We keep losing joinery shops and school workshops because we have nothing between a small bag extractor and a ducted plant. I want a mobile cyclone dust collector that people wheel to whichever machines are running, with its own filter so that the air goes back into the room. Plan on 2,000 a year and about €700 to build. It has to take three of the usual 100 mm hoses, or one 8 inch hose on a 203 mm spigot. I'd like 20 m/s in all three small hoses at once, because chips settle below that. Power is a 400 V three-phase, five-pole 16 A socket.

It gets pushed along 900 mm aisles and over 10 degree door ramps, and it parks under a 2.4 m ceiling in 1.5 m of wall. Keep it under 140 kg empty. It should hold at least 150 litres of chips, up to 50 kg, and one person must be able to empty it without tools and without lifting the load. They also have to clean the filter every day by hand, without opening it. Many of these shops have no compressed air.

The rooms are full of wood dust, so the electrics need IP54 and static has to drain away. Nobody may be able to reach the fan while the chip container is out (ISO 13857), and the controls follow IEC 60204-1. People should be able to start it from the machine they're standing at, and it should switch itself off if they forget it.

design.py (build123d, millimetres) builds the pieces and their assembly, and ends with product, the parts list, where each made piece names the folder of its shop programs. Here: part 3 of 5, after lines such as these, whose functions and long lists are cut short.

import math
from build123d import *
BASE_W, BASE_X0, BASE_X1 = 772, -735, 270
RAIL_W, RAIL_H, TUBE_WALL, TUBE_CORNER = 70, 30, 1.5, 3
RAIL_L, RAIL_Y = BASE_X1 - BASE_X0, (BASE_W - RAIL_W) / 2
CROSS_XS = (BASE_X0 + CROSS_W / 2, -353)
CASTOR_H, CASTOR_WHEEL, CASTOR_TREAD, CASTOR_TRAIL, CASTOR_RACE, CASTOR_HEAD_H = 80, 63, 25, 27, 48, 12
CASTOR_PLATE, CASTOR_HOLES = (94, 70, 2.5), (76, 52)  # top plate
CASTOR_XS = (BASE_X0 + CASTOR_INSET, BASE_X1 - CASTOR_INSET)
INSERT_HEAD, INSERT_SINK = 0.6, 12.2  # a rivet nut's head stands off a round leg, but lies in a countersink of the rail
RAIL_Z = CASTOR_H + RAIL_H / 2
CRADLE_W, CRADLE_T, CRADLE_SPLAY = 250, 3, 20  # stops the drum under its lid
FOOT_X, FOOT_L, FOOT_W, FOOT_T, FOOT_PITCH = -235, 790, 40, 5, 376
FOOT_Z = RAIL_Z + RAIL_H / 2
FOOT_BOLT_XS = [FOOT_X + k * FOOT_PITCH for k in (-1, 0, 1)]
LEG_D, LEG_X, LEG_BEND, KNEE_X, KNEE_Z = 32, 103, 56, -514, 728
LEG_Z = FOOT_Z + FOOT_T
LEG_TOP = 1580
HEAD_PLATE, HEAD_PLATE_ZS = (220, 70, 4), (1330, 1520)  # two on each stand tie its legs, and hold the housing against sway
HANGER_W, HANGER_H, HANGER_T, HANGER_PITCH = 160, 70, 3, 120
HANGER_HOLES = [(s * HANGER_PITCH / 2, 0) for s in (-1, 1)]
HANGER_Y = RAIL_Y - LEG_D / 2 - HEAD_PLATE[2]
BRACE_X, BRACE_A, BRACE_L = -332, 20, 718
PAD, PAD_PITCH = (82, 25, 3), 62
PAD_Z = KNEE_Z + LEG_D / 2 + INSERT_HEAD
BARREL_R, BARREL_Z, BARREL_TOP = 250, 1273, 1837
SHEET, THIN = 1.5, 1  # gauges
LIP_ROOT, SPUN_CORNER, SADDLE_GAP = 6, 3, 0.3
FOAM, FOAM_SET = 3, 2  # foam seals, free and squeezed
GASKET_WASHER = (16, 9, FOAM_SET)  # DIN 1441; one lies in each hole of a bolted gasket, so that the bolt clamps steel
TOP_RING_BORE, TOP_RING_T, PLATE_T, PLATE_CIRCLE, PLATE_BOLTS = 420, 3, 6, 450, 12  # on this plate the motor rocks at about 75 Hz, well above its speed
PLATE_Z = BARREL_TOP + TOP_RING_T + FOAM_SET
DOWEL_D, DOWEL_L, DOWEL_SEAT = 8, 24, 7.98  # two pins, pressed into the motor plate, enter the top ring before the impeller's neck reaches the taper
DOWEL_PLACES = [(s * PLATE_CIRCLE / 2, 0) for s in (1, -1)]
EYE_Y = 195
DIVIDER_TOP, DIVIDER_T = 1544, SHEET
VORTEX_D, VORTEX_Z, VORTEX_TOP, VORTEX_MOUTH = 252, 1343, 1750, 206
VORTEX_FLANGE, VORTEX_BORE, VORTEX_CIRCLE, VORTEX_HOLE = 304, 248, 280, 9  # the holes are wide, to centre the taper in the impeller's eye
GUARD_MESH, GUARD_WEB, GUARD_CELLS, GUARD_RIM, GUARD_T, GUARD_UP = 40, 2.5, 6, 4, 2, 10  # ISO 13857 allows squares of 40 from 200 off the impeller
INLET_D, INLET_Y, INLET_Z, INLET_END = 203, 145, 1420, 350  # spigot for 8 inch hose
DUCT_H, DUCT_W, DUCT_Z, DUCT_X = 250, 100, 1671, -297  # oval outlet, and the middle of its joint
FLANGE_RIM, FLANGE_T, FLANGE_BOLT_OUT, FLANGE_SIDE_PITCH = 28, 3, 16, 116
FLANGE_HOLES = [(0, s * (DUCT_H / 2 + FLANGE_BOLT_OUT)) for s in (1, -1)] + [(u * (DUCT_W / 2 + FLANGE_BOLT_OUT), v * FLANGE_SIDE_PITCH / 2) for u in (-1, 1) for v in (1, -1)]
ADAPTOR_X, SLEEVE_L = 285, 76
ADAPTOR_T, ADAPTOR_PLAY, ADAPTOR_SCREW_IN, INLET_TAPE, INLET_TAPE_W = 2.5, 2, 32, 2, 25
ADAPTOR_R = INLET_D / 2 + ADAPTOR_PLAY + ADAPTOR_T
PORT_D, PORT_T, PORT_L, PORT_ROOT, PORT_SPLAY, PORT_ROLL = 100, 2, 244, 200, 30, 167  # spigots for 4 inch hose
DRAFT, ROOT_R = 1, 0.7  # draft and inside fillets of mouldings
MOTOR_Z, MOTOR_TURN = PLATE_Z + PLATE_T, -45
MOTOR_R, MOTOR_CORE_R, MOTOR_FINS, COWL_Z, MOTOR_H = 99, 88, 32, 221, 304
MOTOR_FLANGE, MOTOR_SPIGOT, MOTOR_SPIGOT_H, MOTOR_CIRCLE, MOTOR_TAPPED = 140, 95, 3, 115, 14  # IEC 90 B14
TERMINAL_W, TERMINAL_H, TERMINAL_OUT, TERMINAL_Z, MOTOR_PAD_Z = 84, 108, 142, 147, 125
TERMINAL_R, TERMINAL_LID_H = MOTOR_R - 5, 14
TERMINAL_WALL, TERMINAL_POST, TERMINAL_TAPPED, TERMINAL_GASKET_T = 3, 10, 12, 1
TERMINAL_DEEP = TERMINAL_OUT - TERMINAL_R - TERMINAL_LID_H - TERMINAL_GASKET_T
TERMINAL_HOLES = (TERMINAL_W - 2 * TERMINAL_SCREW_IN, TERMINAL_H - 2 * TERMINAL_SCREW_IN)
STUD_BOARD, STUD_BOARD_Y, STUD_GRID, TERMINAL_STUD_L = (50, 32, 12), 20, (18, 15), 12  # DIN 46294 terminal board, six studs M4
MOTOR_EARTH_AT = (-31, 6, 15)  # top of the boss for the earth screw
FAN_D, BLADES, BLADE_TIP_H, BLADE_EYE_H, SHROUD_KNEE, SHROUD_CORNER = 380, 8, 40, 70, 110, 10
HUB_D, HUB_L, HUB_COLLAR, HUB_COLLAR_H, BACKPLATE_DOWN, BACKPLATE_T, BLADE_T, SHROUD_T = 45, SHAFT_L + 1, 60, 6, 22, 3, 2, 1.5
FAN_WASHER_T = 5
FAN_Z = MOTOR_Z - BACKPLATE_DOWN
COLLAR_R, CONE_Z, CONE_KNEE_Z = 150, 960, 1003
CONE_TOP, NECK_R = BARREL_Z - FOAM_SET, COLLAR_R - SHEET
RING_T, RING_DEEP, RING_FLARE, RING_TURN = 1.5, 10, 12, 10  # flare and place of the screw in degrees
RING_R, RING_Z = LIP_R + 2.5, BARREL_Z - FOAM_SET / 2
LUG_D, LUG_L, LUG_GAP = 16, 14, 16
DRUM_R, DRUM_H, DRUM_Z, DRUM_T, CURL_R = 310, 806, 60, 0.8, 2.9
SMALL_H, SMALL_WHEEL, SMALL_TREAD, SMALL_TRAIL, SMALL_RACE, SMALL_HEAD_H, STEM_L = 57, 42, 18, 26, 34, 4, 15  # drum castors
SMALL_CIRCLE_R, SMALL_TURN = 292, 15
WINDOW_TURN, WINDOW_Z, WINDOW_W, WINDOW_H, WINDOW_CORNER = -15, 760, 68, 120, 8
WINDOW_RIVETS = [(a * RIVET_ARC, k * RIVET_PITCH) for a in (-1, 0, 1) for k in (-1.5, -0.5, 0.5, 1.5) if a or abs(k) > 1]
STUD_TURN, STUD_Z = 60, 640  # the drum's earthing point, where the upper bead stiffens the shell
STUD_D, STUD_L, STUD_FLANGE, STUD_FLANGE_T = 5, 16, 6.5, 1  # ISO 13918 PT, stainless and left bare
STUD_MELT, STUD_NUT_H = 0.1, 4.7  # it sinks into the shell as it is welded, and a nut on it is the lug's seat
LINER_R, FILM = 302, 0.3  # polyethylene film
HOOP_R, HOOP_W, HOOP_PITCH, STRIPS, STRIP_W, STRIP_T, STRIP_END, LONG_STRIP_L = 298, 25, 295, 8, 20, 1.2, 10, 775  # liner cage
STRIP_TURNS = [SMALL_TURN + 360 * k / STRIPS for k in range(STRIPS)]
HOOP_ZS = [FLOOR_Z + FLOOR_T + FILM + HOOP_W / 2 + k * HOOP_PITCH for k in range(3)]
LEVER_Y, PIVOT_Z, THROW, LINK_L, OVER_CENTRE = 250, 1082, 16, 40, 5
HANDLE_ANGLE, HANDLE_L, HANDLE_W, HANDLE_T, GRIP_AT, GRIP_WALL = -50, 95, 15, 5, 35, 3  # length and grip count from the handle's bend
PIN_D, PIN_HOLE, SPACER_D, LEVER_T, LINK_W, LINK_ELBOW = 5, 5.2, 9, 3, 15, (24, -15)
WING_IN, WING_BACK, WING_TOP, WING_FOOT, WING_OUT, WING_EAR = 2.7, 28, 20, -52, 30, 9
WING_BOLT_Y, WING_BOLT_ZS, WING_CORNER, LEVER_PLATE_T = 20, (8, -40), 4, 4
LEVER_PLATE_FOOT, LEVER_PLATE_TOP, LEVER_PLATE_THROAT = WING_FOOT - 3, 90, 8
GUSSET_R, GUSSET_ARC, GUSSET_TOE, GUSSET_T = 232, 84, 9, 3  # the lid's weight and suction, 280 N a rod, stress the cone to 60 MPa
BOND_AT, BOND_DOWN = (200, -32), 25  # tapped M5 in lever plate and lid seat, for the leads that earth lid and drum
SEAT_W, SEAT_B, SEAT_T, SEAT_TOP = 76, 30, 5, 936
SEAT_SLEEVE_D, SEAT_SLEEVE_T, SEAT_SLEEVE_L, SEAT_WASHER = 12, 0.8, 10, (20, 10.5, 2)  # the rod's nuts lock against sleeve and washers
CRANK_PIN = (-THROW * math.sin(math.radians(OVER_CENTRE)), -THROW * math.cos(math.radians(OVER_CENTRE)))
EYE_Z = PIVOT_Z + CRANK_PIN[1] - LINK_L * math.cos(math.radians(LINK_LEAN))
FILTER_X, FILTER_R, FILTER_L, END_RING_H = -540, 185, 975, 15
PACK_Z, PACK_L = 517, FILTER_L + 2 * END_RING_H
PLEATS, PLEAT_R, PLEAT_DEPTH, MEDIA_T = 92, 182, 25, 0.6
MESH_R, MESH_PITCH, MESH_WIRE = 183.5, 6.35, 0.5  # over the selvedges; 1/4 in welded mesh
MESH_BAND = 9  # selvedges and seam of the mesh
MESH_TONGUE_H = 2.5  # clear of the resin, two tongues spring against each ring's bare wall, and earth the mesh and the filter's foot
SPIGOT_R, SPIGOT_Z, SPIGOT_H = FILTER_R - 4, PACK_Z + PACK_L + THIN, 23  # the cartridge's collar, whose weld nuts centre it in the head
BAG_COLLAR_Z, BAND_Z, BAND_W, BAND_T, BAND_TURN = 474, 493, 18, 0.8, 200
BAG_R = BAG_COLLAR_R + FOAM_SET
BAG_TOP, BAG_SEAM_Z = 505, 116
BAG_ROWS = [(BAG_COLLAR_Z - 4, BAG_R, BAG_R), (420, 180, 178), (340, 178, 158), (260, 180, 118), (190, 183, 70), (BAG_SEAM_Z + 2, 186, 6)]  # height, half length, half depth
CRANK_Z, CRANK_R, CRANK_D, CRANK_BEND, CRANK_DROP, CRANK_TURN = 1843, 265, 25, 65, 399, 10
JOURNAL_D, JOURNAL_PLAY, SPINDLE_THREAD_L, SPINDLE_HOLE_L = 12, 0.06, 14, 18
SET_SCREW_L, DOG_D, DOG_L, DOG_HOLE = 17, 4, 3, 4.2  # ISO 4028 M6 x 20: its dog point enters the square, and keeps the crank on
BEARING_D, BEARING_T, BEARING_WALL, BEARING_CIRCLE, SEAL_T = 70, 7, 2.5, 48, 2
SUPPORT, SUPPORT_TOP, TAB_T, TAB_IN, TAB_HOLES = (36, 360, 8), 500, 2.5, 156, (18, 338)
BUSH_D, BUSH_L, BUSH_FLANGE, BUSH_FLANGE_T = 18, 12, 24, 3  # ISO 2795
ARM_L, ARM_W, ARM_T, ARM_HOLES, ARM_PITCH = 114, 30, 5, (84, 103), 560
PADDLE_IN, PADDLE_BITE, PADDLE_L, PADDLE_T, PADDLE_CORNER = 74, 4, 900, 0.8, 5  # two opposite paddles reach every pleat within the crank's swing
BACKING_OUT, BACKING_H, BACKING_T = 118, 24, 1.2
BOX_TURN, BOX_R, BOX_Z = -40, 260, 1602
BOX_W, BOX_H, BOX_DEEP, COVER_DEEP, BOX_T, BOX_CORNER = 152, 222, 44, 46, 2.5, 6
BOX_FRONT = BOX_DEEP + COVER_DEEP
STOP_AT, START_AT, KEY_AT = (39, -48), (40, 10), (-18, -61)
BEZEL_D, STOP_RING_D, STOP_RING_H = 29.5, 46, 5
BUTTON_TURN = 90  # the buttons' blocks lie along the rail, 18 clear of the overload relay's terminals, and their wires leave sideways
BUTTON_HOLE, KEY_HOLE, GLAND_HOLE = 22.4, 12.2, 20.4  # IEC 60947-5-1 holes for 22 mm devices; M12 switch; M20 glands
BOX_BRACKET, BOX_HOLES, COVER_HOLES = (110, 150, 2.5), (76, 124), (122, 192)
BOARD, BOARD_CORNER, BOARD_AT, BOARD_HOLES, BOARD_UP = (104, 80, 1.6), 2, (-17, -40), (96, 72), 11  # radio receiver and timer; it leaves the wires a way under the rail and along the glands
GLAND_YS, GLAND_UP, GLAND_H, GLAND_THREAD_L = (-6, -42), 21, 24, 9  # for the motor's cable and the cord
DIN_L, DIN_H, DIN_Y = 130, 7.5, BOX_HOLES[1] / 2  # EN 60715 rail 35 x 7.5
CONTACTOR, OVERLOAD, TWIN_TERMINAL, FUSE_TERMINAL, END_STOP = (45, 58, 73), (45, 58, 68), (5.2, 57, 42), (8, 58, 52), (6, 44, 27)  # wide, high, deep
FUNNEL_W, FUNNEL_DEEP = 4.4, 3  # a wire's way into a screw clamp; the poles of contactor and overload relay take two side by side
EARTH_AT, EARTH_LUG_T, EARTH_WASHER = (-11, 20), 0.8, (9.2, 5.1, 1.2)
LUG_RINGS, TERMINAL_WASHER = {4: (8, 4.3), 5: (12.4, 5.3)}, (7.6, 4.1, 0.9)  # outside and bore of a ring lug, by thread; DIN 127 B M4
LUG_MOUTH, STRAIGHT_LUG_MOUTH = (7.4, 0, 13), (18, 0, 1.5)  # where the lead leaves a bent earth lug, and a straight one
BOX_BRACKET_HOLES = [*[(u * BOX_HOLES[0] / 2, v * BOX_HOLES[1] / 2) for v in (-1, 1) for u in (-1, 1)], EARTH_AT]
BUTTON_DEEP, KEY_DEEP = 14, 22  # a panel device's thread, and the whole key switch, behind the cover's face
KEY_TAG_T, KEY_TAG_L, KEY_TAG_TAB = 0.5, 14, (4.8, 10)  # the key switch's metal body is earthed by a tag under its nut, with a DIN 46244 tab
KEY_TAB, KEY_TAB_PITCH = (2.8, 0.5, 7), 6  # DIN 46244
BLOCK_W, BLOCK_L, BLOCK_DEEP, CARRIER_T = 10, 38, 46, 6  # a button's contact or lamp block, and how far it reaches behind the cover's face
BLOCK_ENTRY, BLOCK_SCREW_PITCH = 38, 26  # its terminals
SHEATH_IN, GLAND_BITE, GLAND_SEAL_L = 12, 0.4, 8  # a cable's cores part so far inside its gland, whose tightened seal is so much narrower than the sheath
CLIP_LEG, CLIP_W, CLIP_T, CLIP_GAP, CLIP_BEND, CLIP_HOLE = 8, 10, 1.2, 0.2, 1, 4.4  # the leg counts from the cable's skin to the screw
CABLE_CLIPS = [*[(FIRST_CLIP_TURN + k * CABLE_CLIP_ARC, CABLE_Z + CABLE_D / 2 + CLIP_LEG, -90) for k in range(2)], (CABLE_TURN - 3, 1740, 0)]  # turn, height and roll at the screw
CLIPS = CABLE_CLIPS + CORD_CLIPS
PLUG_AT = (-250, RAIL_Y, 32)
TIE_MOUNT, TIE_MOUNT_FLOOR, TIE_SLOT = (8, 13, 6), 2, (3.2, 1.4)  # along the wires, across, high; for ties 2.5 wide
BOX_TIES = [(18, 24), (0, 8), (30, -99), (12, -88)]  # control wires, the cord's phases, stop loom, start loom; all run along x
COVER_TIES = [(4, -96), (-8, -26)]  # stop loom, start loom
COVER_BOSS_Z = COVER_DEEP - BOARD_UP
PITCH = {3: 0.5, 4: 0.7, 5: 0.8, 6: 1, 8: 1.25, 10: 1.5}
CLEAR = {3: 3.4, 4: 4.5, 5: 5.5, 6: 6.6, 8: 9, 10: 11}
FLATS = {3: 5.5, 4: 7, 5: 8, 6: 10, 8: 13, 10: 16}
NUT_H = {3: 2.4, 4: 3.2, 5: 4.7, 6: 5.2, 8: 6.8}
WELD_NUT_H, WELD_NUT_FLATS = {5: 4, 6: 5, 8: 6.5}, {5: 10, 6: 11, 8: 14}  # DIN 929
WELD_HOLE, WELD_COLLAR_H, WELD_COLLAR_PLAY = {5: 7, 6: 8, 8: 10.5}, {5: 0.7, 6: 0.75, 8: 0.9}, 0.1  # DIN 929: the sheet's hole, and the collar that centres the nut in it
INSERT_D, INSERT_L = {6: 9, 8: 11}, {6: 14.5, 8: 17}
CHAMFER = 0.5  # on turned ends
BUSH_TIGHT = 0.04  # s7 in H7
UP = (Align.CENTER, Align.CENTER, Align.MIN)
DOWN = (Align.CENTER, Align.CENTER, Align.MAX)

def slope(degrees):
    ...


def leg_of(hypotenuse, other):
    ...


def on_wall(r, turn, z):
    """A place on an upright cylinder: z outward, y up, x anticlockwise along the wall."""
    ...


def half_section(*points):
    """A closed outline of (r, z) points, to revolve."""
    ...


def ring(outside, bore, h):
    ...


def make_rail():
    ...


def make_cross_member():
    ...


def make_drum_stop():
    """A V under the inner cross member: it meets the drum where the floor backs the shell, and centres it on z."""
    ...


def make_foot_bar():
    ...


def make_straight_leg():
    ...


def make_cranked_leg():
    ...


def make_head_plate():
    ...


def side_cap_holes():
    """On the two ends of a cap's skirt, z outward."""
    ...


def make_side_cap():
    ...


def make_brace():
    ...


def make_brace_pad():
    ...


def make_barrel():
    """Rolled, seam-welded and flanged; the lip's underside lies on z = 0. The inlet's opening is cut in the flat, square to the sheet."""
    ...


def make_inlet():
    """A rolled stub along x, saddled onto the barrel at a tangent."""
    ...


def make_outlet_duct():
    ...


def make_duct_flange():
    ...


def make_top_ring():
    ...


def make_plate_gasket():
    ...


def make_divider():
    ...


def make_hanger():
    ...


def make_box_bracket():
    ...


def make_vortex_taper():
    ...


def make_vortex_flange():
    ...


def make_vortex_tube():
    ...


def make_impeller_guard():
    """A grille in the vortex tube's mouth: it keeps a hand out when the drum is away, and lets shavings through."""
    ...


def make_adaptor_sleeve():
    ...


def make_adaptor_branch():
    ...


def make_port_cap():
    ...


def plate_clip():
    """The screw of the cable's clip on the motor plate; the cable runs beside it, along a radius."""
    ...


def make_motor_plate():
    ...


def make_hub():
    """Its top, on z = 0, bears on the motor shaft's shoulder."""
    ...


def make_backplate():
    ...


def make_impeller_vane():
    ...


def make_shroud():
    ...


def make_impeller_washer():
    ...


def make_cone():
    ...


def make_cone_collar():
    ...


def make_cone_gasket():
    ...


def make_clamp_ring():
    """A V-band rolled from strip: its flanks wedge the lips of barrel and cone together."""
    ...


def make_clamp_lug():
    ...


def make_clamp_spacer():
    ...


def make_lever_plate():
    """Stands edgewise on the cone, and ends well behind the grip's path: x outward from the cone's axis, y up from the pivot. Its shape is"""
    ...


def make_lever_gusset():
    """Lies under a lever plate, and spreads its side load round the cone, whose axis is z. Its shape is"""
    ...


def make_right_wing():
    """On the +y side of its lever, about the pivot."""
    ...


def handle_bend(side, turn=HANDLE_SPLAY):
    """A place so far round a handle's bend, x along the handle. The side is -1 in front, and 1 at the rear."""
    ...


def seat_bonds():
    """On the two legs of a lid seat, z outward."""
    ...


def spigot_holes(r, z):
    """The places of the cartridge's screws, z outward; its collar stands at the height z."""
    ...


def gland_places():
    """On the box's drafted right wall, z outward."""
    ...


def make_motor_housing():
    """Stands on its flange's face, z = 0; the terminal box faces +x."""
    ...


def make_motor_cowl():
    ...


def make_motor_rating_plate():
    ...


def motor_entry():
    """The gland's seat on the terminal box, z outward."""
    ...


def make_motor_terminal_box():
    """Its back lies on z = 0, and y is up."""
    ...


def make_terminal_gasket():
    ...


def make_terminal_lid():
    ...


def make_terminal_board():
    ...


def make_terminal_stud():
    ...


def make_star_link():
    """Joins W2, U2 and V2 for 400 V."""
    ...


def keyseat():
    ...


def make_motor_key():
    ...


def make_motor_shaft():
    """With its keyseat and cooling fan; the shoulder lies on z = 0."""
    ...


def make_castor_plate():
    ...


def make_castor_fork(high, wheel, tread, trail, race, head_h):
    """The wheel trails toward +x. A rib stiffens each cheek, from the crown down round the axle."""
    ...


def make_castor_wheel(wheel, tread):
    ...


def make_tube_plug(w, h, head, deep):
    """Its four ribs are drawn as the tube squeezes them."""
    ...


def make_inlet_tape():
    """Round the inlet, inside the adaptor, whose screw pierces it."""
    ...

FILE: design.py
def mesh_selvedge():
    return ring(2 * MESH_R, 2 * PLEAT_R + MESH_WIRE, MESH_BAND)


def make_filter_mesh():
    """Square welded mesh about the middle of the pleats, its seam at the back."""
    half, out = PACK_L / 2 - SPUN_CORNER - MESH_BAND, PLEAT_R + 2 * MESH_WIRE + 0.05
    with BuildPart() as mesh:
        with BuildSketch(Plane.XZ), Locations((PLEAT_R + MESH_WIRE / 2, 0)), GridLocations(0, MESH_PITCH, 1, round(FILTER_L / MESH_PITCH)):
            Rectangle(MESH_WIRE, MESH_WIRE)
        revolve(axis=Axis.Z)
        with BuildSketch():
            with PolarLocations(out - MESH_WIRE / 2, round(math.tau * out / MESH_PITCH)):
                Rectangle(MESH_WIRE, MESH_WIRE)
            with Locations((0, PLEAT_R + MESH_WIRE)):
                Rectangle(MESH_BAND, MESH_WIRE)
        extrude(amount=half, both=True)
        with Locations((0, 0, half), (0, 0, -half - MESH_BAND)):
            add(mesh_selvedge())
        with BuildSketch(Plane.XY.offset(half), Plane.XY.offset(-half - MESH_TONGUE_H)):
            Circle(FILTER_R - THIN)
            Circle(out - MESH_WIRE, mode=Mode.SUBTRACT)
            Rectangle(MESH_BAND, 2 * FILTER_R, mode=Mode.INTERSECT)
        extrude(amount=MESH_TONGUE_H)
    return mesh.part


def bag_form(film):
    with BuildPart() as form:
        for z, a, b in BAG_ROWS:
            with BuildSketch(Plane.XY.offset(z - BAG_TOP)):
                Ellipse(a + film, b + film)
        loft()
    return form.part


def make_dust_bag():
    """Hangs from its mouth, z = 0, and flattens to the welded seam."""
    (neck_z, *_), (seam_z, a, b) = BAG_ROWS[0], BAG_ROWS[-1]
    with BuildPart() as bag:
        add(bag_form(2 * FILM))
        add(bag_form(0), mode=Mode.SUBTRACT)
        with BuildSketch():
            Circle(BAG_R + 2 * FILM)
            Circle(BAG_R, mode=Mode.SUBTRACT)
        extrude(amount=neck_z - BAG_TOP)
        with BuildSketch(Plane.XY.offset(seam_z - BAG_TOP)):
            Ellipse(a + 2, b + 1)
        extrude(amount=BAG_SEAM_Z - seam_z)
    return bag.part


def make_bag_clamp():
    """A band with its over-centre latch, drawn shut, toward +x."""
    r = BAG_R + 2 * FILM
    with BuildPart() as clamp:
        Cylinder(r + BAND_T, BAND_W)
        with BuildSketch():  # the lever, a channel
            Polygon((r - 3, -35), (r + 27, -30), (r + 30, -12), (r + 8, 45), (r - 6, 45), align=None)
        extrude(amount=BAND_W / 2 + 3, both=True)
        with Locations((r + BAND_T, -16, 0)):
            Box(18, 44, BAND_W + 2, align=(Align.MIN, Align.CENTER, Align.CENTER), mode=Mode.SUBTRACT)
        with Locations((r + 10, -22, 0)):
            Cylinder(2.5, BAND_W + 10)  # its pin
        Hole(r)
    return clamp.part


def make_flanged_bush():
    with BuildPart() as bush:
        Cylinder(BUSH_FLANGE / 2, BUSH_FLANGE_T, align=UP)
        Cylinder((BUSH_D + BUSH_TIGHT) / 2, BUSH_L - BUSH_FLANGE_T, align=DOWN)
        Hole(JOURNAL_D / 2)
        rims = bush.edges().filter_by(GeomType.CIRCLE).group_by(Axis.Z)
        chamfer(rims[0] + rims[-1], 0.4)
    return bush.part


def make_button_body(bezel, high, thread=22, stem=18, on_ring=0):
    """A panel device's fixed part; the panel's face lies on z = 0."""
    with BuildPart() as body:
        with Locations((0, 0, on_ring)):
            Cylinder(bezel / 2, high, align=UP)
            chamfer(body.edges().sort_by(Axis.Z)[-1], 1)
            Cylinder(thread / 2, BUTTON_DEEP + on_ring, align=DOWN)
        with Locations((0, 0, -8)):
            Cylinder(stem / 2 + 0.1, 30, align=UP, mode=Mode.SUBTRACT)
    return body.part


def make_stop_ring():
    """The yellow background that IEC 60204-1 asks of an emergency stop, clamped under its bezel."""
    with BuildPart() as collar:
        Cylinder(STOP_RING_D / 2, STOP_RING_H, align=UP)
        chamfer(collar.edges().sort_by(Axis.Z)[-1], 1)
        Hole(BUTTON_HOLE / 2)
    return collar.part


def make_button_head(head, head_h, rise, travel):
    with BuildPart() as button:
        with Locations((0, 0, rise)):
            Cylinder(head / 2, head_h, align=DOWN)
            fillet(button.edges().sort_by(Axis.Z)[-1], 0.4 * head_h)
            Cylinder(9, rise + 8 - travel, align=DOWN)
    return button.part


def block_entry(side, aside=0):
    """The floor of a wire's funnel at one end of a button's block, z outward."""
    return Pos(aside, 0) * on_wall(BLOCK_L / 2 - FUNNEL_DEEP, 90 * side, -BLOCK_ENTRY)


def make_lamp_block():
    """Sits in the middle of the carrier, beside the contacts; its two screws are turned from behind."""
    with BuildPart() as block:
        with Locations((0, 0, -BLOCK_DEEP)):
            Box(BLOCK_W, BLOCK_L, BLOCK_DEEP - BUTTON_DEEP - CARRIER_T, align=UP)
            with GridLocations(0, BLOCK_SCREW_PITCH, 1, 2):
                Cylinder(3, FUNNEL_DEEP, align=UP, mode=Mode.SUBTRACT)
        with Locations(block_entry(-1), block_entry(1)):
            Box(FUNNEL_W, FUNNEL_W, FUNNEL_DEEP, align=UP, mode=Mode.SUBTRACT)
    return block.part


def make_contact_block(aside=0):
    """A block like the lamp's, with the carrier that clips onto the end of a button's body."""
    with BuildPart() as block:
        with Locations((0, 0, -BUTTON_DEEP)):
            Box(29, 29, CARRIER_T, align=DOWN)
        with Locations((aside, 0)):
            add(make_lamp_block())
    return block.part


def key_tabs():
    """The roots of the key switch's two tabs and of its earth tag's, z toward their tips."""
    return [*[Pos(0, s * KEY_TAB_PITCH / 2, -KEY_DEEP) * FLIP for s in (-1, 1)], Pos(KEY_TAG_L, 0, KEY_TAB[2] - KEY_TAG_TAB[1] - BOX_T) * Rot(180, 0, 90)]


def make_key_contacts():
    """The key switch's insulating base, which carries its two tabs."""
    with BuildPart() as base:
        with Locations((0, 0, -BUTTON_DEEP)):
            Cylinder(5, KEY_DEEP - BUTTON_DEEP, align=DOWN)
        with Locations(*key_tabs()[:2]):
            Box(*KEY_TAB, align=UP)
    return base.part


def make_safety_key():
    with BuildPart() as key:
        with Locations((0, 0, -8)):
            Cylinder(4.5, 11, align=UP)
        with BuildSketch(Plane.YZ), Locations((0, 9)):
            RectangleRounded(14, 13, 4)
        extrude(amount=1, both=True)
    return key.part


def rail_entry(size, x, side, upper=False):
    """The floor of a wire's funnel in a rail device, z outward: under a shoulder, or in the nose above it."""
    _, h, deep = size
    return Pos(x, 0) * on_wall((0.3 if upper else 0.5) * h - FUNNEL_DEEP, 90 * side, (0.85 if upper else 0.55) * deep)


def make_rail_device(size, poles=(), uppers=(), wires=1):
    """Contactor, overload relay, terminal or end stop, snapped on an EN 60715 rail whose face lies on z = 0.
    Each pole has a clamp for so many wires at either end; the upper clamps face -y."""
    w, h, deep = size
    clamps = [(x, side, False) for x in poles for side in (-1, 1)] + [(x, -1, True) for x in uppers]
    with BuildPart() as device:
        with BuildSketch(Plane.YZ):
            Rectangle(h, 0.7 * deep, align=(Align.CENTER, Align.MIN))
            Rectangle(0.6 * h, deep, align=(Align.CENTER, Align.MIN))
            Polygon((17.5, 0), (17.5, -1), (17, -1), (17.8, -4), (19, -4), (19, 0), align=None)
            mirror(about=Plane.YZ)
        extrude(amount=w / 2, both=True)
        for x, side, upper in clamps:
            with Locations(rail_entry(size, x, side, upper)):
                Box(FUNNEL_W * (1 if upper else wires), FUNNEL_W, FUNNEL_DEEP, align=UP, mode=Mode.SUBTRACT)
            with Locations((x, side * 0.2 * h, deep) if upper else (x, side * 0.4 * h, 0.7 * deep)):
                Hole(min(w / 3, 3.5), FUNNEL_DEEP)  # well of its screw
    return device.part


def make_earth_lug():
    """A crimped ring lug, its barrel bent up."""
    with BuildPart() as lug:
        add(ring(*LUG_RINGS[5], EARTH_LUG_T))
        with Locations((5.6, 0, 0)):
            Box(EARTH_LUG_T, 4, 9, align=UP)
        with Locations(LUG_MOUTH):
            Cylinder(2, 8, align=DOWN)
    return lug.part


def make_earth_tag():
    """Its tail points along x, and ends in a tab that is bent away from the cover."""
    tab_w, tab_l = KEY_TAG_TAB
    with BuildPart() as tag:
        with BuildSketch():
            Circle(9)
            Rectangle(KEY_TAG_L, tab_w, align=(Align.MIN, Align.CENTER))
            Circle(KEY_HOLE / 2, mode=Mode.SUBTRACT)
        extrude(amount=KEY_TAG_T)
        with Locations((KEY_TAG_L, 0, KEY_TAG_T)):
            Box(KEY_TAG_T, tab_w, tab_l, align=DOWN)
    return tag.part


def make_straight_lug(d):
    """A crimped ring lug for the thread d, its barrel along x."""
    with BuildPart() as lug:
        Cylinder(LUG_RINGS[d][0] / 2, EARTH_LUG_T, align=UP)
        Box(STRAIGHT_LUG_MOUTH[0] - 7, 3, EARTH_LUG_T, align=(Align.MIN, Align.CENTER, Align.MIN))
        with Locations(Pos(STRAIGHT_LUG_MOUTH) * Rot(0, 90, 0)):
            Cylinder(2, 8, align=DOWN)
        Hole(LUG_RINGS[d][1] / 2)
    return lug.part


def make_wing_nut():
    """DIN 315, M5."""
    with BuildPart() as nut:
        Cone(5, 4, 6.5, align=UP)
        with BuildSketch(Plane.XZ) as wings:
            Polygon((4, 2), (12.5, 7), (12.5, 13), (8, 13), (3, 6), align=None)
            fillet(wings.vertices().sort_by(Axis.X)[-3:], 2.5)
            mirror(about=Plane.YZ)
        extrude(amount=1, both=True)
        Hole(STUD_D / 2)
    return nut.part


def make_earth_stud():
    with BuildPart() as stud:
        Cylinder(STUD_FLANGE / 2, STUD_FLANGE_T, align=UP)
        Cylinder(STUD_D / 2, STUD_L, align=UP)
        chamfer(stud.edges().sort_by(Axis.Z)[-1], CHAMFER)
    return stud.part


def make_din_rail():
    with BuildPart() as rail:
        with BuildSketch(Plane.YZ):
            Polygon((0, 0), (13.5, 0), (13.5, DIN_H - 1), (17.5, DIN_H - 1), (17.5, DIN_H), (12.5, DIN_H), (12.5, 1), (0, 1), align=None)
            mirror(about=Plane.YZ)
        extrude(amount=DIN_L / 2, both=True)
        with GridLocations(BOX_HOLES[0], 0, 2, 1):
            Hole(CLEAR[5] / 2)
    return rail.part


def make_gland(d):
    """Drawn tightened on a cable of the diameter d."""
    with BuildPart() as gland:
        Cylinder(11, GLAND_H, align=UP)
        fillet(gland.edges().sort_by(Axis.Z)[-1], 4)
        add(hexagon(24, 6))
        Cylinder(20 / 2, GLAND_THREAD_L, align=DOWN)
        Hole((d - GLAND_BITE) / 2)
        with Locations((0, 0, GLAND_H - GLAND_SEAL_L)):
            Cylinder(d / 2, GLAND_H + GLAND_THREAD_L, align=DOWN, mode=Mode.SUBTRACT)
    return gland.part


def make_cable_clip(d):
    """Drawn shut; a cable of the diameter d runs along y above x = 0."""
    screw, end = d / 2 + CLIP_LEG, d / 2 + CLIP_LEG + CLIP_W / 2
    r, bend, leg_z = (d + CLIP_T) / 2, CLIP_BEND + CLIP_T / 2, 1.5 * CLIP_T + CLIP_GAP
    fall = math.degrees(math.asin((r + CLIP_T / 2 - leg_z - bend) / (r + bend)))
    bend_x = (r + bend) * math.cos(math.radians(fall))
    with BuildPart() as clip:
        with BuildLine(Plane.XZ) as path:
            Line((end, CLIP_T / 2), (0, CLIP_T / 2))
            CenterArc((0, r + CLIP_T / 2), r, -90, -270 - fall)
            CenterArc((bend_x, leg_z + bend), bend, 180 - fall, 90 + fall)
            Line((bend_x, leg_z), (end, leg_z))
        with BuildSketch(Plane.YZ.shift_origin((0, 0, CLIP_T / 2)).offset(end)):
            Rectangle(CLIP_W, CLIP_T)
        sweep(path=path.line)
        fillet(clip.edges().filter_by(Axis.Z).group_by(Axis.X)[-1], 0.4 * CLIP_W)
        with Locations((screw, 0)):
            Hole(CLIP_HOLE / 2)
    return clip.part


def make_tie_mount():
    """A saddle on one screw. The wires lie on it along x, and the tie passes under its two bridges."""
    with BuildPart() as mount:
        Box(*TIE_MOUNT, align=UP)
        fillet(mount.edges().filter_by(Axis.X).group_by(Axis.Z)[-1], 1)
        with Locations((0, 0, TIE_MOUNT_FLOOR)):
            Box(TIE_SLOT[0], TIE_MOUNT[1], 2 * TIE_SLOT[1], align=UP, mode=Mode.SUBTRACT)
            Cylinder(3, TIE_MOUNT[2], align=UP, mode=Mode.SUBTRACT)
        Hole(3.2 / 2)
    return mount.part


def make_mains_plug():
    """IEC 60309, 16 A, five poles; the cord enters at z = 0."""
    with BuildPart() as plug:
        revolve(half_section((0, 0), (13, 0), (15, 22), (27, 45), (27, 88), (32, 88), (32, 98), (28, 98), (28, 135), (25, 135), (25, 100), (0, 100)), axis=Axis.Z)
        with Locations((0, 0, 100)), PolarLocations(13, 5):
            Cylinder(2.5, 32, align=UP)
    return plug.part


# ---------------------------------------------------------------- fasteners


def hexagon(flats, h):
    with BuildPart() as prism:
        with BuildSketch():
            RegularPolygon(flats / 2, 6, major_radius=False)
        extrude(amount=h)
    return prism.part


def shank(d, length):
    return half_section((0, 0), (d / 2, 0), (d / 2, 0.1 * d - length), (0.4 * d, -length), (0, -length))


def make_hex_bolt(d, length):
    with BuildPart() as bolt:
        add(hexagon(FLATS[d], 2 * d / 3))
        revolve(shank(d, length), axis=Axis.Z)
    return bolt.part


def flanged_hexagon(d):
    rim, high = {6: (7, 6.6), 8: (9, 8)}[d]
    with BuildPart() as head:
        add(hexagon(FLATS[d], high))
        revolve(half_section((0, 0), (rim, 0), (rim, 1.2), (d / 2, 3), (0, 3)), axis=Axis.Z)
    return head.part


def make_flange_bolt(d, length):
    with BuildPart() as bolt:
        add(flanged_hexagon(d))
        revolve(shank(d, length), axis=Axis.Z)
    return bolt.part


def make_flange_nut(d):
    with BuildPart() as nut:
        add(flanged_hexagon(d))
        Hole(d / 2)
    return nut.part


def make_nut(d, h=None, flats=None):
    with BuildPart() as nut:
        add(hexagon(flats or FLATS[d], h or NUT_H[d]))
        Hole(d / 2)
    return nut.part


def make_lock_nut(d):
    """ISO 7040, with a nylon ring in its crown."""
    with BuildPart() as nut:
        add(hexagon(FLATS[d], NUT_H[d]))
        with Locations((0, 0, NUT_H[d])):
            Cone(0.47 * FLATS[d], 0.4 * FLATS[d], 0.3 * d, align=UP)
        Hole(d / 2)
    return nut.part


def make_weld_nut(d):
    """As welded: its projections have melted down, and its face lies on the sheet, z = 0."""
    with BuildPart() as nut:
        add(hexagon(WELD_NUT_FLATS[d], WELD_NUT_H[d]))
        Cylinder((WELD_HOLE[d] - WELD_COLLAR_PLAY) / 2, WELD_COLLAR_H[d], align=DOWN)
        Hole(d / 2)
    return nut.part


def make_rivet_nut(d, countersunk=False):
    """The tube's face lies on z = 0; the last 8 mm are threaded."""
    neck, body, end = d / 2 + 0.5, INSERT_D[d] / 2, -INSERT_L[d]
    head = [(neck, -0.1), (body + 0.5, -0.1), (body, -INSERT_HEAD)] if countersunk else [(neck, INSERT_HEAD), (body + 1, INSERT_HEAD), (body + 1, 0), (body, 0)]
    with BuildPart() as nut:
        revolve(half_section(*head, (body, end), (d / 2, end), (d / 2, end + 8), (neck, end + 8)), axis=Axis.Z)
    return nut.part


def make_button_screw(d, length):
    head, high, key = {5: (9.5, 2.75, 3), 6: (10.5, 3.3, 4), 8: (14, 4.4, 5)}[d]
    with BuildPart() as screw:
        with BuildSketch(Plane.XZ):
            with BuildLine():
                Polyline((0.22 * head, high), (0, high), (0, 0), (head / 2, 0), (head / 2, 0.15 * high))
                RadiusArc((0.22 * head, high), (head / 2, 0.15 * high), head / 2)
            make_face()
        revolve(axis=Axis.Z)
        revolve(shank(d, length), axis=Axis.Z)
        with Locations((0, 0, 0.4 * high)):
            add(hexagon(key, high), mode=Mode.SUBTRACT)
    return screw.part


def make_cap_screw(d, length):
    with BuildPart() as screw:
        Cylinder(FLATS[d] / 2, d, align=UP)
        revolve(shank(d, length), axis=Axis.Z)
        with Locations((0, 0, d / 2)):
            add(hexagon(0.75 * d, d), mode=Mode.SUBTRACT)
    return screw.part


def make_set_screw(d, length):
    with BuildPart() as screw:
        revolve(shank(d, length), axis=Axis.Z)
        Cylinder(DOG_D / 2, length + DOG_L, align=DOWN)
        with Locations((0, 0, -0.6 * d)):
            add(hexagon(d / 2, d), mode=Mode.SUBTRACT)
    return screw.part


def pan_head(d):
    head, high = {3: (5.6, 2.4), 4: (8, 3.1), 5: (9.5, 3.7), 2.9: (5.5, 2.4), 3.5: (6.6, 2.9), 4.2: (8, 3.5)}[d]
    with BuildPart() as part:
        Cylinder(head / 2, high, align=UP)
        fillet(part.edges().sort_by(Axis.Z)[-1], high / 2)
        with Locations(Pos(0, 0, high), Pos(0, 0, high) * Rot(0, 0, 90)):
            Box(head / 2, 0.2 * d, high, mode=Mode.SUBTRACT)
    return part.part


def make_pan_screw(d, length):
    """Machine screws have whole diameters; the others are pointed tapping screws."""
    with BuildPart() as screw:
        add(pan_head(d))
        revolve(shank(d, length) if d in PITCH else half_section((0, 0), (d / 2, 0), (d / 2, 0.8 * d - length), (0.1 * d, -length), (0, -length)), axis=Axis.Z)
    return screw.part


def make_dowel():
    with BuildPart() as dowel:
        Cylinder(DOWEL_D / 2, DOWEL_L, align=UP)
        chamfer(dowel.edges().filter_by(GeomType.CIRCLE), 0.1 * DOWEL_D)
    return dowel.part


def make_rivet(grip):
    """Solid, as set."""
    with BuildPart() as rivet:
        with BuildSketch(Plane.XZ):
            with BuildLine():
                Polyline((4.4, 0), (PIN_D / 2, 0), (PIN_D / 2, -grip), (4.4, -grip))
                RadiusArc((4.4, -grip), (0, -grip - 3), 4.8)
                Line((0, -grip - 3), (0, 3))
                RadiusArc((0, 3), (4.4, 0), 4.8)
            make_face()
        revolve(axis=Axis.Z)
    return rivet.part


def make_blind_rivet(grip):
    with BuildPart() as rivet:
        revolve(half_section((1, 1.3), (2.2, 1.1), (3.35, 0.45), (3.35, 0), (1.6, 0), (1.6, -grip), (2.3, -grip - 0.1), (2.3, -grip - 1.5), (1.6, -grip - 2), (1.6, -grip - 4), (0, -grip - 4), (0, -grip), (1, -grip)), axis=Axis.Z)
    return rivet.part


def make_eye_bolt():
    with BuildPart() as bolt:
        revolve(half_section((0, -13), (3.2, -13), (4, -12), (4, 0), (10, 0), (10, 3), (3, 6), (0, 6)), axis=Axis.Z)
        with Locations(Pos(0, 0, 20) * Rot(90, 0, 0)):
            Torus(14, 4)
    return bolt.part


# ---------------------------------------------------------------- places and names

FLIP = Rot(180, 0, 0)
STAND_UP = Rot(90, 0, 0)  # a piece drawn flat in xy stands in xz
SIDES = (-1, 1)  # front, rear
X, Y, Z = Vector(1, 0, 0), Vector(0, 1, 0), Vector(0, 0, 1)


def up(z):
    return Pos(0, 0, z)


def circle_of(d, count, start=0.0):
    return [Rot(0, 0, start + 360 * k / count) * Pos(d / 2, 0, 0) for k in range(count)]


def corners(a, b):
    return [Pos(u * a / 2, v * b / 2, 0) for v in (-1, 1) for u in (-1, 1)]


def way(place):
    """Where a place's z points."""
    return place.z_axis.direction


def point(place, *xyz):
    return (place * Pos(*xyz)).position


def copies(piece, count, first=1):
    return [f"{piece}-{first + k}" for k in range(count)]


def joined(how, pieces, hosts):
    """Joins equal shares of the pieces to each of the hosts."""
    return [[piece, hosts[k * len(hosts) // len(pieces)], how] for k, piece in enumerate(pieces)]


def put(what, towards=None, travel=40, **more):
    step = {"put": [what] if isinstance(what, str) else what, **more}
    return step if towards is None else {**step, "from": towards, "travel": travel}


def put_each(piece, places, travel=30, sense=1, first=1):
    """Each copy comes in along its own axis."""
    return [put(f"{piece}-{first + k}", sense * way(place), travel) for k, place in enumerate(places)]


def unit(name, steps, towards=None, travel=40, **more):
    """Built aside, then put on."""
    return [{"group": name, "steps": steps}, put("@" + name, towards, travel, **more)]


def made(material, finish, *names, **more):
    return {name: {"folder": name.lower().replace(" ", "_"), "material": material, "finish": finish, **more} for name in names}


def bought(what, material, finish, grams, *threads, **more):
    return {"bought": what, "material": material, "finish": finish, "grams": grams, **({"threads": list(threads)} if threads else {}), **more}


def thread(male, d, z0, z1, at=Pos(), pitch=None):
    return {"male": male, "d": d, "pitch": pitch or PITCH[d], "from": point(at, 0, 0, z0), "to": point(at, 0, 0, z1)}


def flange_bolt(d, length, grams):
    return bought(f"serrated hex flange bolt M{d} x {length}, class 8.8, zinc plated, DIN 6921", "steel, class 8.8", "zinc steel", grams, thread(True, d, -1, -length))


def hinge(name, on, at, axis, **more):
    return {"name": name, "type": "hinge", "on": on, "moves": name, "at": at, "axis": axis, **more}


def slide(name, on, at, axis, end, start=0, **more):
    return {"name": name, "type": "slide", "on": on, "moves": name, "at": at, "axis": axis, "range": [start, end], **more}


def wire_end(on, by, place, **more):
    """The wire leaves along the place's z."""
    return {"on": on, "by": by, "at": place.position, "out": way(place), **more}


def lug_end(on, lug, d, mouth):
    return wire_end(on, f"ring M{d}", mouth, drawn=lug)


def hold(place, **by):
    """A clip, gland, tie or breakout; the wires run along the place's z."""
    return {**by, "at": place.position, "along": way(place)}


def in_clip(clip, screw, d):
    return hold(screw * Pos(d / 2 + CLIP_LEG, 0, d / 2 + CLIP_T) * STAND_UP, by=clip)


def in_gland(gland, seat):
    return hold(seat * up((GLAND_H - GLAND_THREAD_L) / 2), by=gland)


def sheath_end(seat):
    return hold(seat * up(-GLAND_THREAD_L - SHEATH_IN), by="strip")


def run(place, *via, **more):
    """From an end or hold to the next: its free length, and the points of a place through which it is led."""
    return {"via": [point(place, *stop) if isinstance(stop, tuple) else stop for stop in via], **more}


def round_axis(r, turn, z):
    return on_wall(r, turn, z).position


if __name__ == "__main__":
    # base and stands
    castors = [Pos(x, s * RAIL_Y, CASTOR_H) * Rot(0, 0, 180) for s in SIDES for x in CASTOR_XS]
    castor_axle = Pos(CASTOR_TRAIL, 0, CASTOR_WHEEL / 2 - CASTOR_H) * STAND_UP
    castor_holes = [castor * hole * FLIP for castor in castors for hole in corners(*CASTOR_HOLES)]
    foot_holes = [Pos(x, s * RAIL_Y, FOOT_Z) for s in SIDES for x in FOOT_BOLT_XS]
    rail_ends = [Pos(x, s * RAIL_Y, RAIL_Z) * on_wall(0, turn, 0) for s in SIDES for x, turn in ((BASE_X0, 180), (BASE_X1, 0))]
    pad_holes = [Pos(BRACE_X + u * PAD_PITCH / 2, s * RAIL_Y, PAD_Z) for s in SIDES for u in (-1, 1)]
    brace_at = Pos(BRACE_X, 0, PAD_Z + PAD[2] + BRACE_A / 2)
    brace_ends = [brace_at * on_wall(BRACE_L / 2, 90 * s, 0) for s in SIDES]
    hangers = [on_wall(HANGER_Y, 90 * s, z) for s in SIDES for z in HEAD_PLATE_ZS]
    cap_holes = [Pos(0, s * RAIL_Y, LEG_TOP) * hole for s in SIDES for hole in side_cap_holes()]
    hanger_holes = [hanger * Pos(*hole) for hanger in hangers for hole in HANGER_HOLES]

    # housing, fan and cone
    plate_holes, vortex_holes = circle_of(PLATE_CIRCLE, PLATE_BOLTS, 180 / PLATE_BOLTS), circle_of(VORTEX_CIRCLE, 4, 45)
    duct_joint = Pos(DUCT_X, 0, DUCT_Z) * on_wall(0, 0, 0)
    duct_holes, duct_half = [duct_joint * Pos(*hole) for hole in FLANGE_HOLES], FOAM_SET / 2 + FLANGE_T
    adaptor_at = Pos(ADAPTOR_X, INLET_Y, INLET_Z) * on_wall(0, 0, 0)
    inlet_hole = adaptor_at * on_wall(leg_of(INLET_D / 2 - SHEET, WELD_NUT_FLATS[5] / math.sqrt(3)), 0, ADAPTOR_SCREW_IN)
    ports = [adaptor_at * Rot(0, 0, PORT_ROLL - 120 * k) * Rot(0, PORT_SPLAY, 0) * up(PORT_L) for k in range(3)]
    motor_at = up(MOTOR_Z) * Rot(0, 0, MOTOR_TURN)
    motor_holes = circle_of(MOTOR_CIRCLE, 4, 45)
    ring_screw = Rot(0, 0, RING_TURN) * Pos(leg_of(RING_R + RING_T, LUG_GAP / 2) + LUG_D / 2, 0, RING_Z) * STAND_UP
    clips = [on_wall(BARREL_R, turn, z) * Rot(0, 0, roll) for turn, z, roll in CLIPS]
    cable_clips, cord_clips = [*clips[:len(CABLE_CLIPS)], up(PLATE_Z) * plate_clip()], clips[len(CABLE_CLIPS):]
    terminals_at = motor_at * on_wall(TERMINAL_R, 0, TERMINAL_Z)
    stud_board_at, motor_gland = terminals_at * Pos(0, STUD_BOARD_Y, TERMINAL_WALL), terminals_at * motor_entry()
    studs = [stud_board_at * Pos(u * STUD_GRID[0], v * STUD_GRID[1] / 2, STUD_BOARD[2]) for v in (-1, 1) for u in (-1, 0, 1)]  # U1, V1, W1 below; W2, U2, V2 above
    stud_seats, motor_earth = [stud * up(NUT_H[4]) for stud in studs], terminals_at * Pos(MOTOR_EARTH_AT)
    motor_lugs = [seat * Rot(0, 0, -90) for seat in (*stud_seats[:3], motor_earth)]
    past_lug = up(EARTH_LUG_T + TERMINAL_WASHER[2])

    # levers and drum
    pivots = [Pos(0, s * LEVER_Y, PIVOT_Z) * STAND_UP for s in SIDES]
    crank_pins = [pivot * Pos(*CRANK_PIN) for pivot in pivots]
    grips = [pivot * handle_bend(s) * on_wall(GRIP_AT, 0, 0) for pivot, s in zip(pivots, SIDES)]

    gussets = [up(PIVOT_Z + LEVER_PLATE_FOOT) * Rot(0, 0, s * math.degrees(math.acos(-(WING_BACK + LEVER_PLATE_T / 2) / GUSSET_R))) for s in SIDES]
    rod_eyes = [Pos(0, s * LEVER_Y, EYE_Z) for s in SIDES]
    seats = [Pos(0, s * LEVER_Y, SEAT_TOP - SEAT_T / 2) for s in SIDES]
    seat_faces = [seat * turn for seat in seats for turn in (Pos(), FLIP)]
    past_washer = up(SEAT_SLEEVE_L / 2 + SEAT_WASHER[2])
    bonds = [Pos(0, BOND_AT[0], PIVOT_Z) * on_wall(WING_BACK + LEVER_PLATE_T, 180, BOND_AT[1]) * Rot(0, 0, 90), *[seats[1] * up(SEAT_T / 2) * bond * Rot(0, 0, 90) for bond in seat_bonds()]]
    stud_at = on_wall(DRUM_R - STUD_MELT, STUD_TURN, STUD_Z)
    drum_lug_at = stud_at * up(STUD_FLANGE_T + STUD_NUT_H) * Rot(0, 0, -90)
    wing_holes = [Pos(LEVER_T - WING_BACK, s * LEVER_Y + u * WING_BOLT_Y, PIVOT_Z + z) * Rot(0, 90, 0) for s in SIDES for u in (-1, 1) for z in WING_BOLT_ZS]
    small_castors = [Pos(place.position) * up(SMALL_H) for place in circle_of(2 * SMALL_CIRCLE_R, 4, SMALL_TURN)]
    small_axle = Pos(SMALL_TRAIL, 0, SMALL_WHEEL / 2 - SMALL_H) * STAND_UP
    window_holes = [on_wall(DRUM_R, WINDOW_TURN + turn, WINDOW_Z + z) for turn, z in WINDOW_RIVETS]
    strip_r = leg_of(HOOP_R - STRIP_T, STRIP_W / 2) - STRIP_T
    strips = [on_wall(strip_r, turn, HOOP_ZS[0]) for turn in STRIP_TURNS]
    cage_holes = [on_wall(HOOP_R, turn, z) for turn in STRIP_TURNS for z in HOOP_ZS]

    # filter and switch box
    filter_at = Pos(FILTER_X, 0, 0)
    troughs = [filter_at * up(PACK_Z + PACK_L) * FLIP, filter_at * up(PACK_Z)]
    cartridge_holes = [filter_at * hole for hole in spigot_holes(SPIGOT_R, SPIGOT_Z)]
    crank_at = filter_at * Rot(0, 0, CRANK_TURN)
    crank_boss_at = crank_at * up(CRANK_Z) * Rot(0, 90, 0)
    tab_holes = [filter_at * hole * up(SUPPORT_TOP) for hole in corners(*TAB_HOLES)]
    bearing_holes = [filter_at * hole for hole in circle_of(BEARING_CIRCLE, 4, 45)]
    vanes = [crank_at * Rot(0, 0, 180 * k) * up(PACK_Z + PACK_L / 2) * STAND_UP for k in range(2)]
    arms = [vane * Pos(0, v * ARM_PITCH / 2, -ARM_T / 2) for vane in vanes for v in (-1, 1)]
    paddle_pack = PADDLE_T + 2 * BACKING_T
    paddles = [vane * up(-(ARM_T + paddle_pack) / 2) for vane in vanes]
    arm_holes = [arm * Pos(x, 0, 0) for arm in arms for x in ARM_HOLES]
    box_at = on_wall(BOX_R, BOX_TURN, BOX_Z)
    stop_at, start_at, key_at = (box_at * Pos(*at, BOX_FRONT) * Rot(0, 0, turn) for at, turn in ((STOP_AT, BUTTON_TURN), (START_AT, BUTTON_TURN), (KEY_AT, 0)))
    din_at, board_at = box_at * Pos(0, DIN_Y, BOX_T), box_at * Pos(*BOARD_AT, BOARD_UP)
    glands = [box_at * place for place in gland_places()]
    tie_mounts = [*[box_at * Pos(*at, BOARD_UP) for at in BOX_TIES], *[box_at * Pos(*at, BOX_DEEP + COVER_BOSS_Z) * FLIP for at in COVER_TIES]]
    plug_at = Pos(PLUG_AT) * Rot(0, -90, 0)
    earths = [box_at * Pos(*EARTH_AT), *bonds]
    cover_holes = [box_at * hole * up(BOX_DEEP + BOX_T) for hole in corners(*COVER_HOLES)]

    def many(piece, places, then=Pos()):
        return [place * then * piece for place in places]

    def both_sides(piece, x, y, z):
        return many(piece, [Pos(x, s * y, z) for s in SIDES])

    bolt_m8, weld_nut_m8, weld_nut_m5 = make_flange_bolt(8, 20), make_weld_nut(8), make_weld_nut(5)
    gasket_washer, twin_terminal = ring(*GASKET_WASHER), make_rail_device(TWIN_TERMINAL, [0], [0])

    assembly = Compound(children=[
        *both_sides(make_rail(), 0, RAIL_Y, RAIL_Z),  # Rail
        *many(make_cross_member(), [Pos(x, 0, RAIL_Z) for x in CROSS_XS]),  # Cross member
        up(CASTOR_H - CRADLE_T) * make_drum_stop(),  # Drum stop-1
        *many(make_tube_plug(RAIL_W, RAIL_H, 4, 12), rail_ends),  # Rail plug
        *many(make_rivet_nut(8, countersunk=True), castor_holes + foot_holes),  # Rivet nut M8
        *many(make_castor_plate(), castors),  # Castor plate
        *many(make_castor_fork(CASTOR_H, CASTOR_WHEEL, CASTOR_TREAD, CASTOR_TRAIL, CASTOR_RACE, CASTOR_HEAD_H), castors),  # Castor fork
        *many(make_castor_wheel(CASTOR_WHEEL, CASTOR_TREAD), castors, castor_axle),  # Castor wheel
        *many(bolt_m8, castor_holes, up(CASTOR_PLATE[2])),  # Castor bolt
        *both_sides(make_foot_bar(), FOOT_X, RAIL_Y, FOOT_Z),  # Foot bar
        *many(make_flange_bolt(8, 25), foot_holes, up(FOOT_T)),  # Foot bolt
        *both_sides(make_straight_leg(), LEG_X, RAIL_Y, LEG_Z),  # Straight leg
        *both_sides(make_cranked_leg(), KNEE_X, RAIL_Y, LEG_Z),  # Cranked leg
        *many(make_head_plate(), hangers),  # Head plate
        *both_sides(make_side_cap(), 0, RAIL_Y, LEG_TOP),  # Side cap
        *many(make_pan_screw(3.5, 9.5), cap_holes),  # Side cap screw
        *many(make_rivet_nut(6), pad_holes, up(-INSERT_HEAD)),  # Rivet nut M6
        brace_at * make_brace(),  # Brace-1
        *both_sides(make_brace_pad(), BRACE_X, RAIL_Y, PAD_Z),  # Brace pad
        *many(make_tube_plug(BRACE_A, BRACE_A, 3, 11), brace_ends),  # Brace plug
        *many(make_flange_bolt(6, 20), pad_holes, up(PAD[2])),  # Brace bolt

        up(BARREL_Z) * make_barrel(),  # Barrel-1
        up(BARREL_TOP) * make_top_ring(),  # Top ring-1
        up(DIVIDER_TOP - DIVIDER_T) * make_divider(),  # Divider-1
        Pos(0, INLET_Y, INLET_Z) * make_inlet(),  # Inlet-1
        up(DUCT_Z) * Rot(0, 0, 180) * make_outlet_duct(),  # Outlet duct-1
        *many(make_duct_flange(), [duct_joint * up(FOAM_SET / 2), duct_joint * up(-duct_half)]),  # Duct flange
        *many(make_hanger(), hangers),  # Hanger
        box_at * make_box_bracket(),  # Box bracket-1
        *many(weld_nut_m8, plate_holes, up(BARREL_TOP) * Rot(180, 0, 30)),  # Weld nut M8
        *many(weld_nut_m8, hanger_holes, up(-HANGER_T) * FLIP),  # Weld nut M8
        *both_sides(weld_nut_m8, 0, EYE_Y, PLATE_Z - WELD_NUT_H[8]),  # Weld nut M8
        *many(make_weld_nut(6), vortex_holes, up(DIVIDER_TOP - DIVIDER_T) * FLIP),  # Weld nut M6
        *many(weld_nut_m5, [inlet_hole, *[box_at * Pos(*hole, -BOX_BRACKET[2]) for hole in BOX_BRACKET_HOLES]], FLIP),  # Weld nut M5
        *many(make_flange_bolt(8, 16), hanger_holes, up(HEAD_PLATE[2])),  # Hanger bolt
        up(DIVIDER_TOP) * make_vortex_flange(),  # Vortex flange-1
        up(DIVIDER_TOP + SHEET) * make_vortex_taper(),  # Vortex taper-1
        up(VORTEX_Z) * make_vortex_tube(),  # Vortex tube-1
        up(VORTEX_Z + GUARD_UP) * make_impeller_guard(),  # Impeller guard-1
        *many(make_flange_bolt(6, 10), vortex_holes, up(DIVIDER_TOP + SHEET)),  # Vortex bolt
        adaptor_at * make_inlet_tape(),  # Inlet tape-1
        adaptor_at * make_adaptor_sleeve(),  # Adaptor sleeve-1
        *many(make_adaptor_branch(), ports, up(-PORT_L)),  # Adaptor branch
        adaptor_at * on_wall(ADAPTOR_R - (ADAPTOR_SCREW_IN - 4) * slope(DRAFT), 0, ADAPTOR_SCREW_IN) * make_pan_screw(5, 10),  # Adaptor screw-1
        *many(make_port_cap(), ports[:2]),  # Port cap

        up(BARREL_TOP + TOP_RING_T) * make_plate_gasket(),  # Plate gasket-1
        *many(gasket_washer, plate_holes, up(BARREL_TOP + TOP_RING_T)),  # Gasket washer
        up(PLATE_Z) * make_motor_plate(),  # Motor plate-1
        *many(make_dowel(), [Pos(*at, MOTOR_Z - DOWEL_L) for at in DOWEL_PLACES]),  # Plate dowel
        *many(make_button_screw(8, 20), plate_holes, up(MOTOR_Z)),  # Plate screw
        *both_sides(make_eye_bolt(), 0, EYE_Y, MOTOR_Z),  # Lifting eye
        motor_at * make_motor_housing(),  # Motor housing-1
        motor_at * up(COWL_Z) * make_motor_cowl(),  # Motor cowl-1
        motor_at * up(COWL_Z) * make_motor_rating_plate(),  # Motor rating plate-1
        terminals_at * make_motor_terminal_box(),  # Motor terminal box-1
        stud_board_at * make_terminal_board(),  # Motor terminal board-1
        *many(make_terminal_stud(), studs),  # Motor terminal stud
        stud_seats[4] * make_star_link(),  # Star link-1
        *many(make_straight_lug(4), motor_lugs),  # Motor lug
        *many(ring(*TERMINAL_WASHER), [*stud_seats, motor_earth], up(EARTH_LUG_T)),  # Terminal washer
        *many(make_nut(4), stud_seats, past_lug),  # Terminal nut
        motor_earth * past_lug * make_pan_screw(4, 10),  # Motor earth screw-1
        terminals_at * up(TERMINAL_DEEP) * make_terminal_gasket(),  # Terminal lid gasket-1
        terminals_at * up(TERMINAL_DEEP + TERMINAL_GASKET_T) * make_terminal_lid(),  # Motor terminal lid-1
        *many(make_pan_screw(4, 25), [terminals_at * hole for hole in corners(*TERMINAL_HOLES)], up(TERMINAL_OUT - TERMINAL_R)),  # Terminal lid screw
        motor_at * make_motor_shaft(),  # Motor shaft-1
        motor_at * keyseat() * make_motor_key(),  # Motor key-1
        *many(make_flange_bolt(8, 16), [motor_at * hole for hole in motor_holes], up(-PLATE_T) * FLIP),  # Motor bolt
        motor_at * make_hub(),  # Hub-1
        up(FAN_Z) * make_backplate(),  # Backplate-1
        *many(make_impeller_vane(), circle_of(0, BLADES, 27), up(FAN_Z)),  # Impeller vane
        up(FAN_Z) * make_shroud(),  # Shroud-1
        up(MOTOR_Z - HUB_L - FAN_WASHER_T) * make_impeller_washer(),  # Impeller washer-1
        up(MOTOR_Z - HUB_L - FAN_WASHER_T) * FLIP * bolt_m8,  # Impeller bolt-1

        up(CONE_KNEE_Z) * make_cone(),  # Cone-1
        up(CONE_Z) * make_cone_collar(),  # Cone collar-1
        up(CONE_TOP) * make_cone_gasket(),  # Cone gasket-1
        up(RING_Z) * Rot(0, 0, RING_TURN) * make_clamp_ring(),  # Clamp ring-1
        *many(make_clamp_lug(), [ring_screw, ring_screw * FLIP], up(LUG_GAP / 2)),  # Clamp lug
        ring_screw * up(-LUG_GAP / 2) * make_clamp_spacer(),  # Clamp spacer-1
        ring_screw * up(LUG_GAP / 2 + LUG_L) * make_cap_screw(8, 55),  # Clamp screw-1
        ring_screw * FLIP * up(LUG_GAP / 2 + LUG_L) * Rot(0, 0, 30) * make_lock_nut(8),  # Clamp nut-1
        *many(make_lever_plate(), [Pos(-WING_BACK - LEVER_PLATE_T / 2, 0, PIVOT_Z) * Rot(0, 0, 90 * s) * STAND_UP for s in SIDES]),  # Lever plate
        *many(make_lever_gusset(), gussets),  # Lever gusset
        *both_sides(make_right_wing(), 0, LEVER_Y, PIVOT_Z),  # Right wing
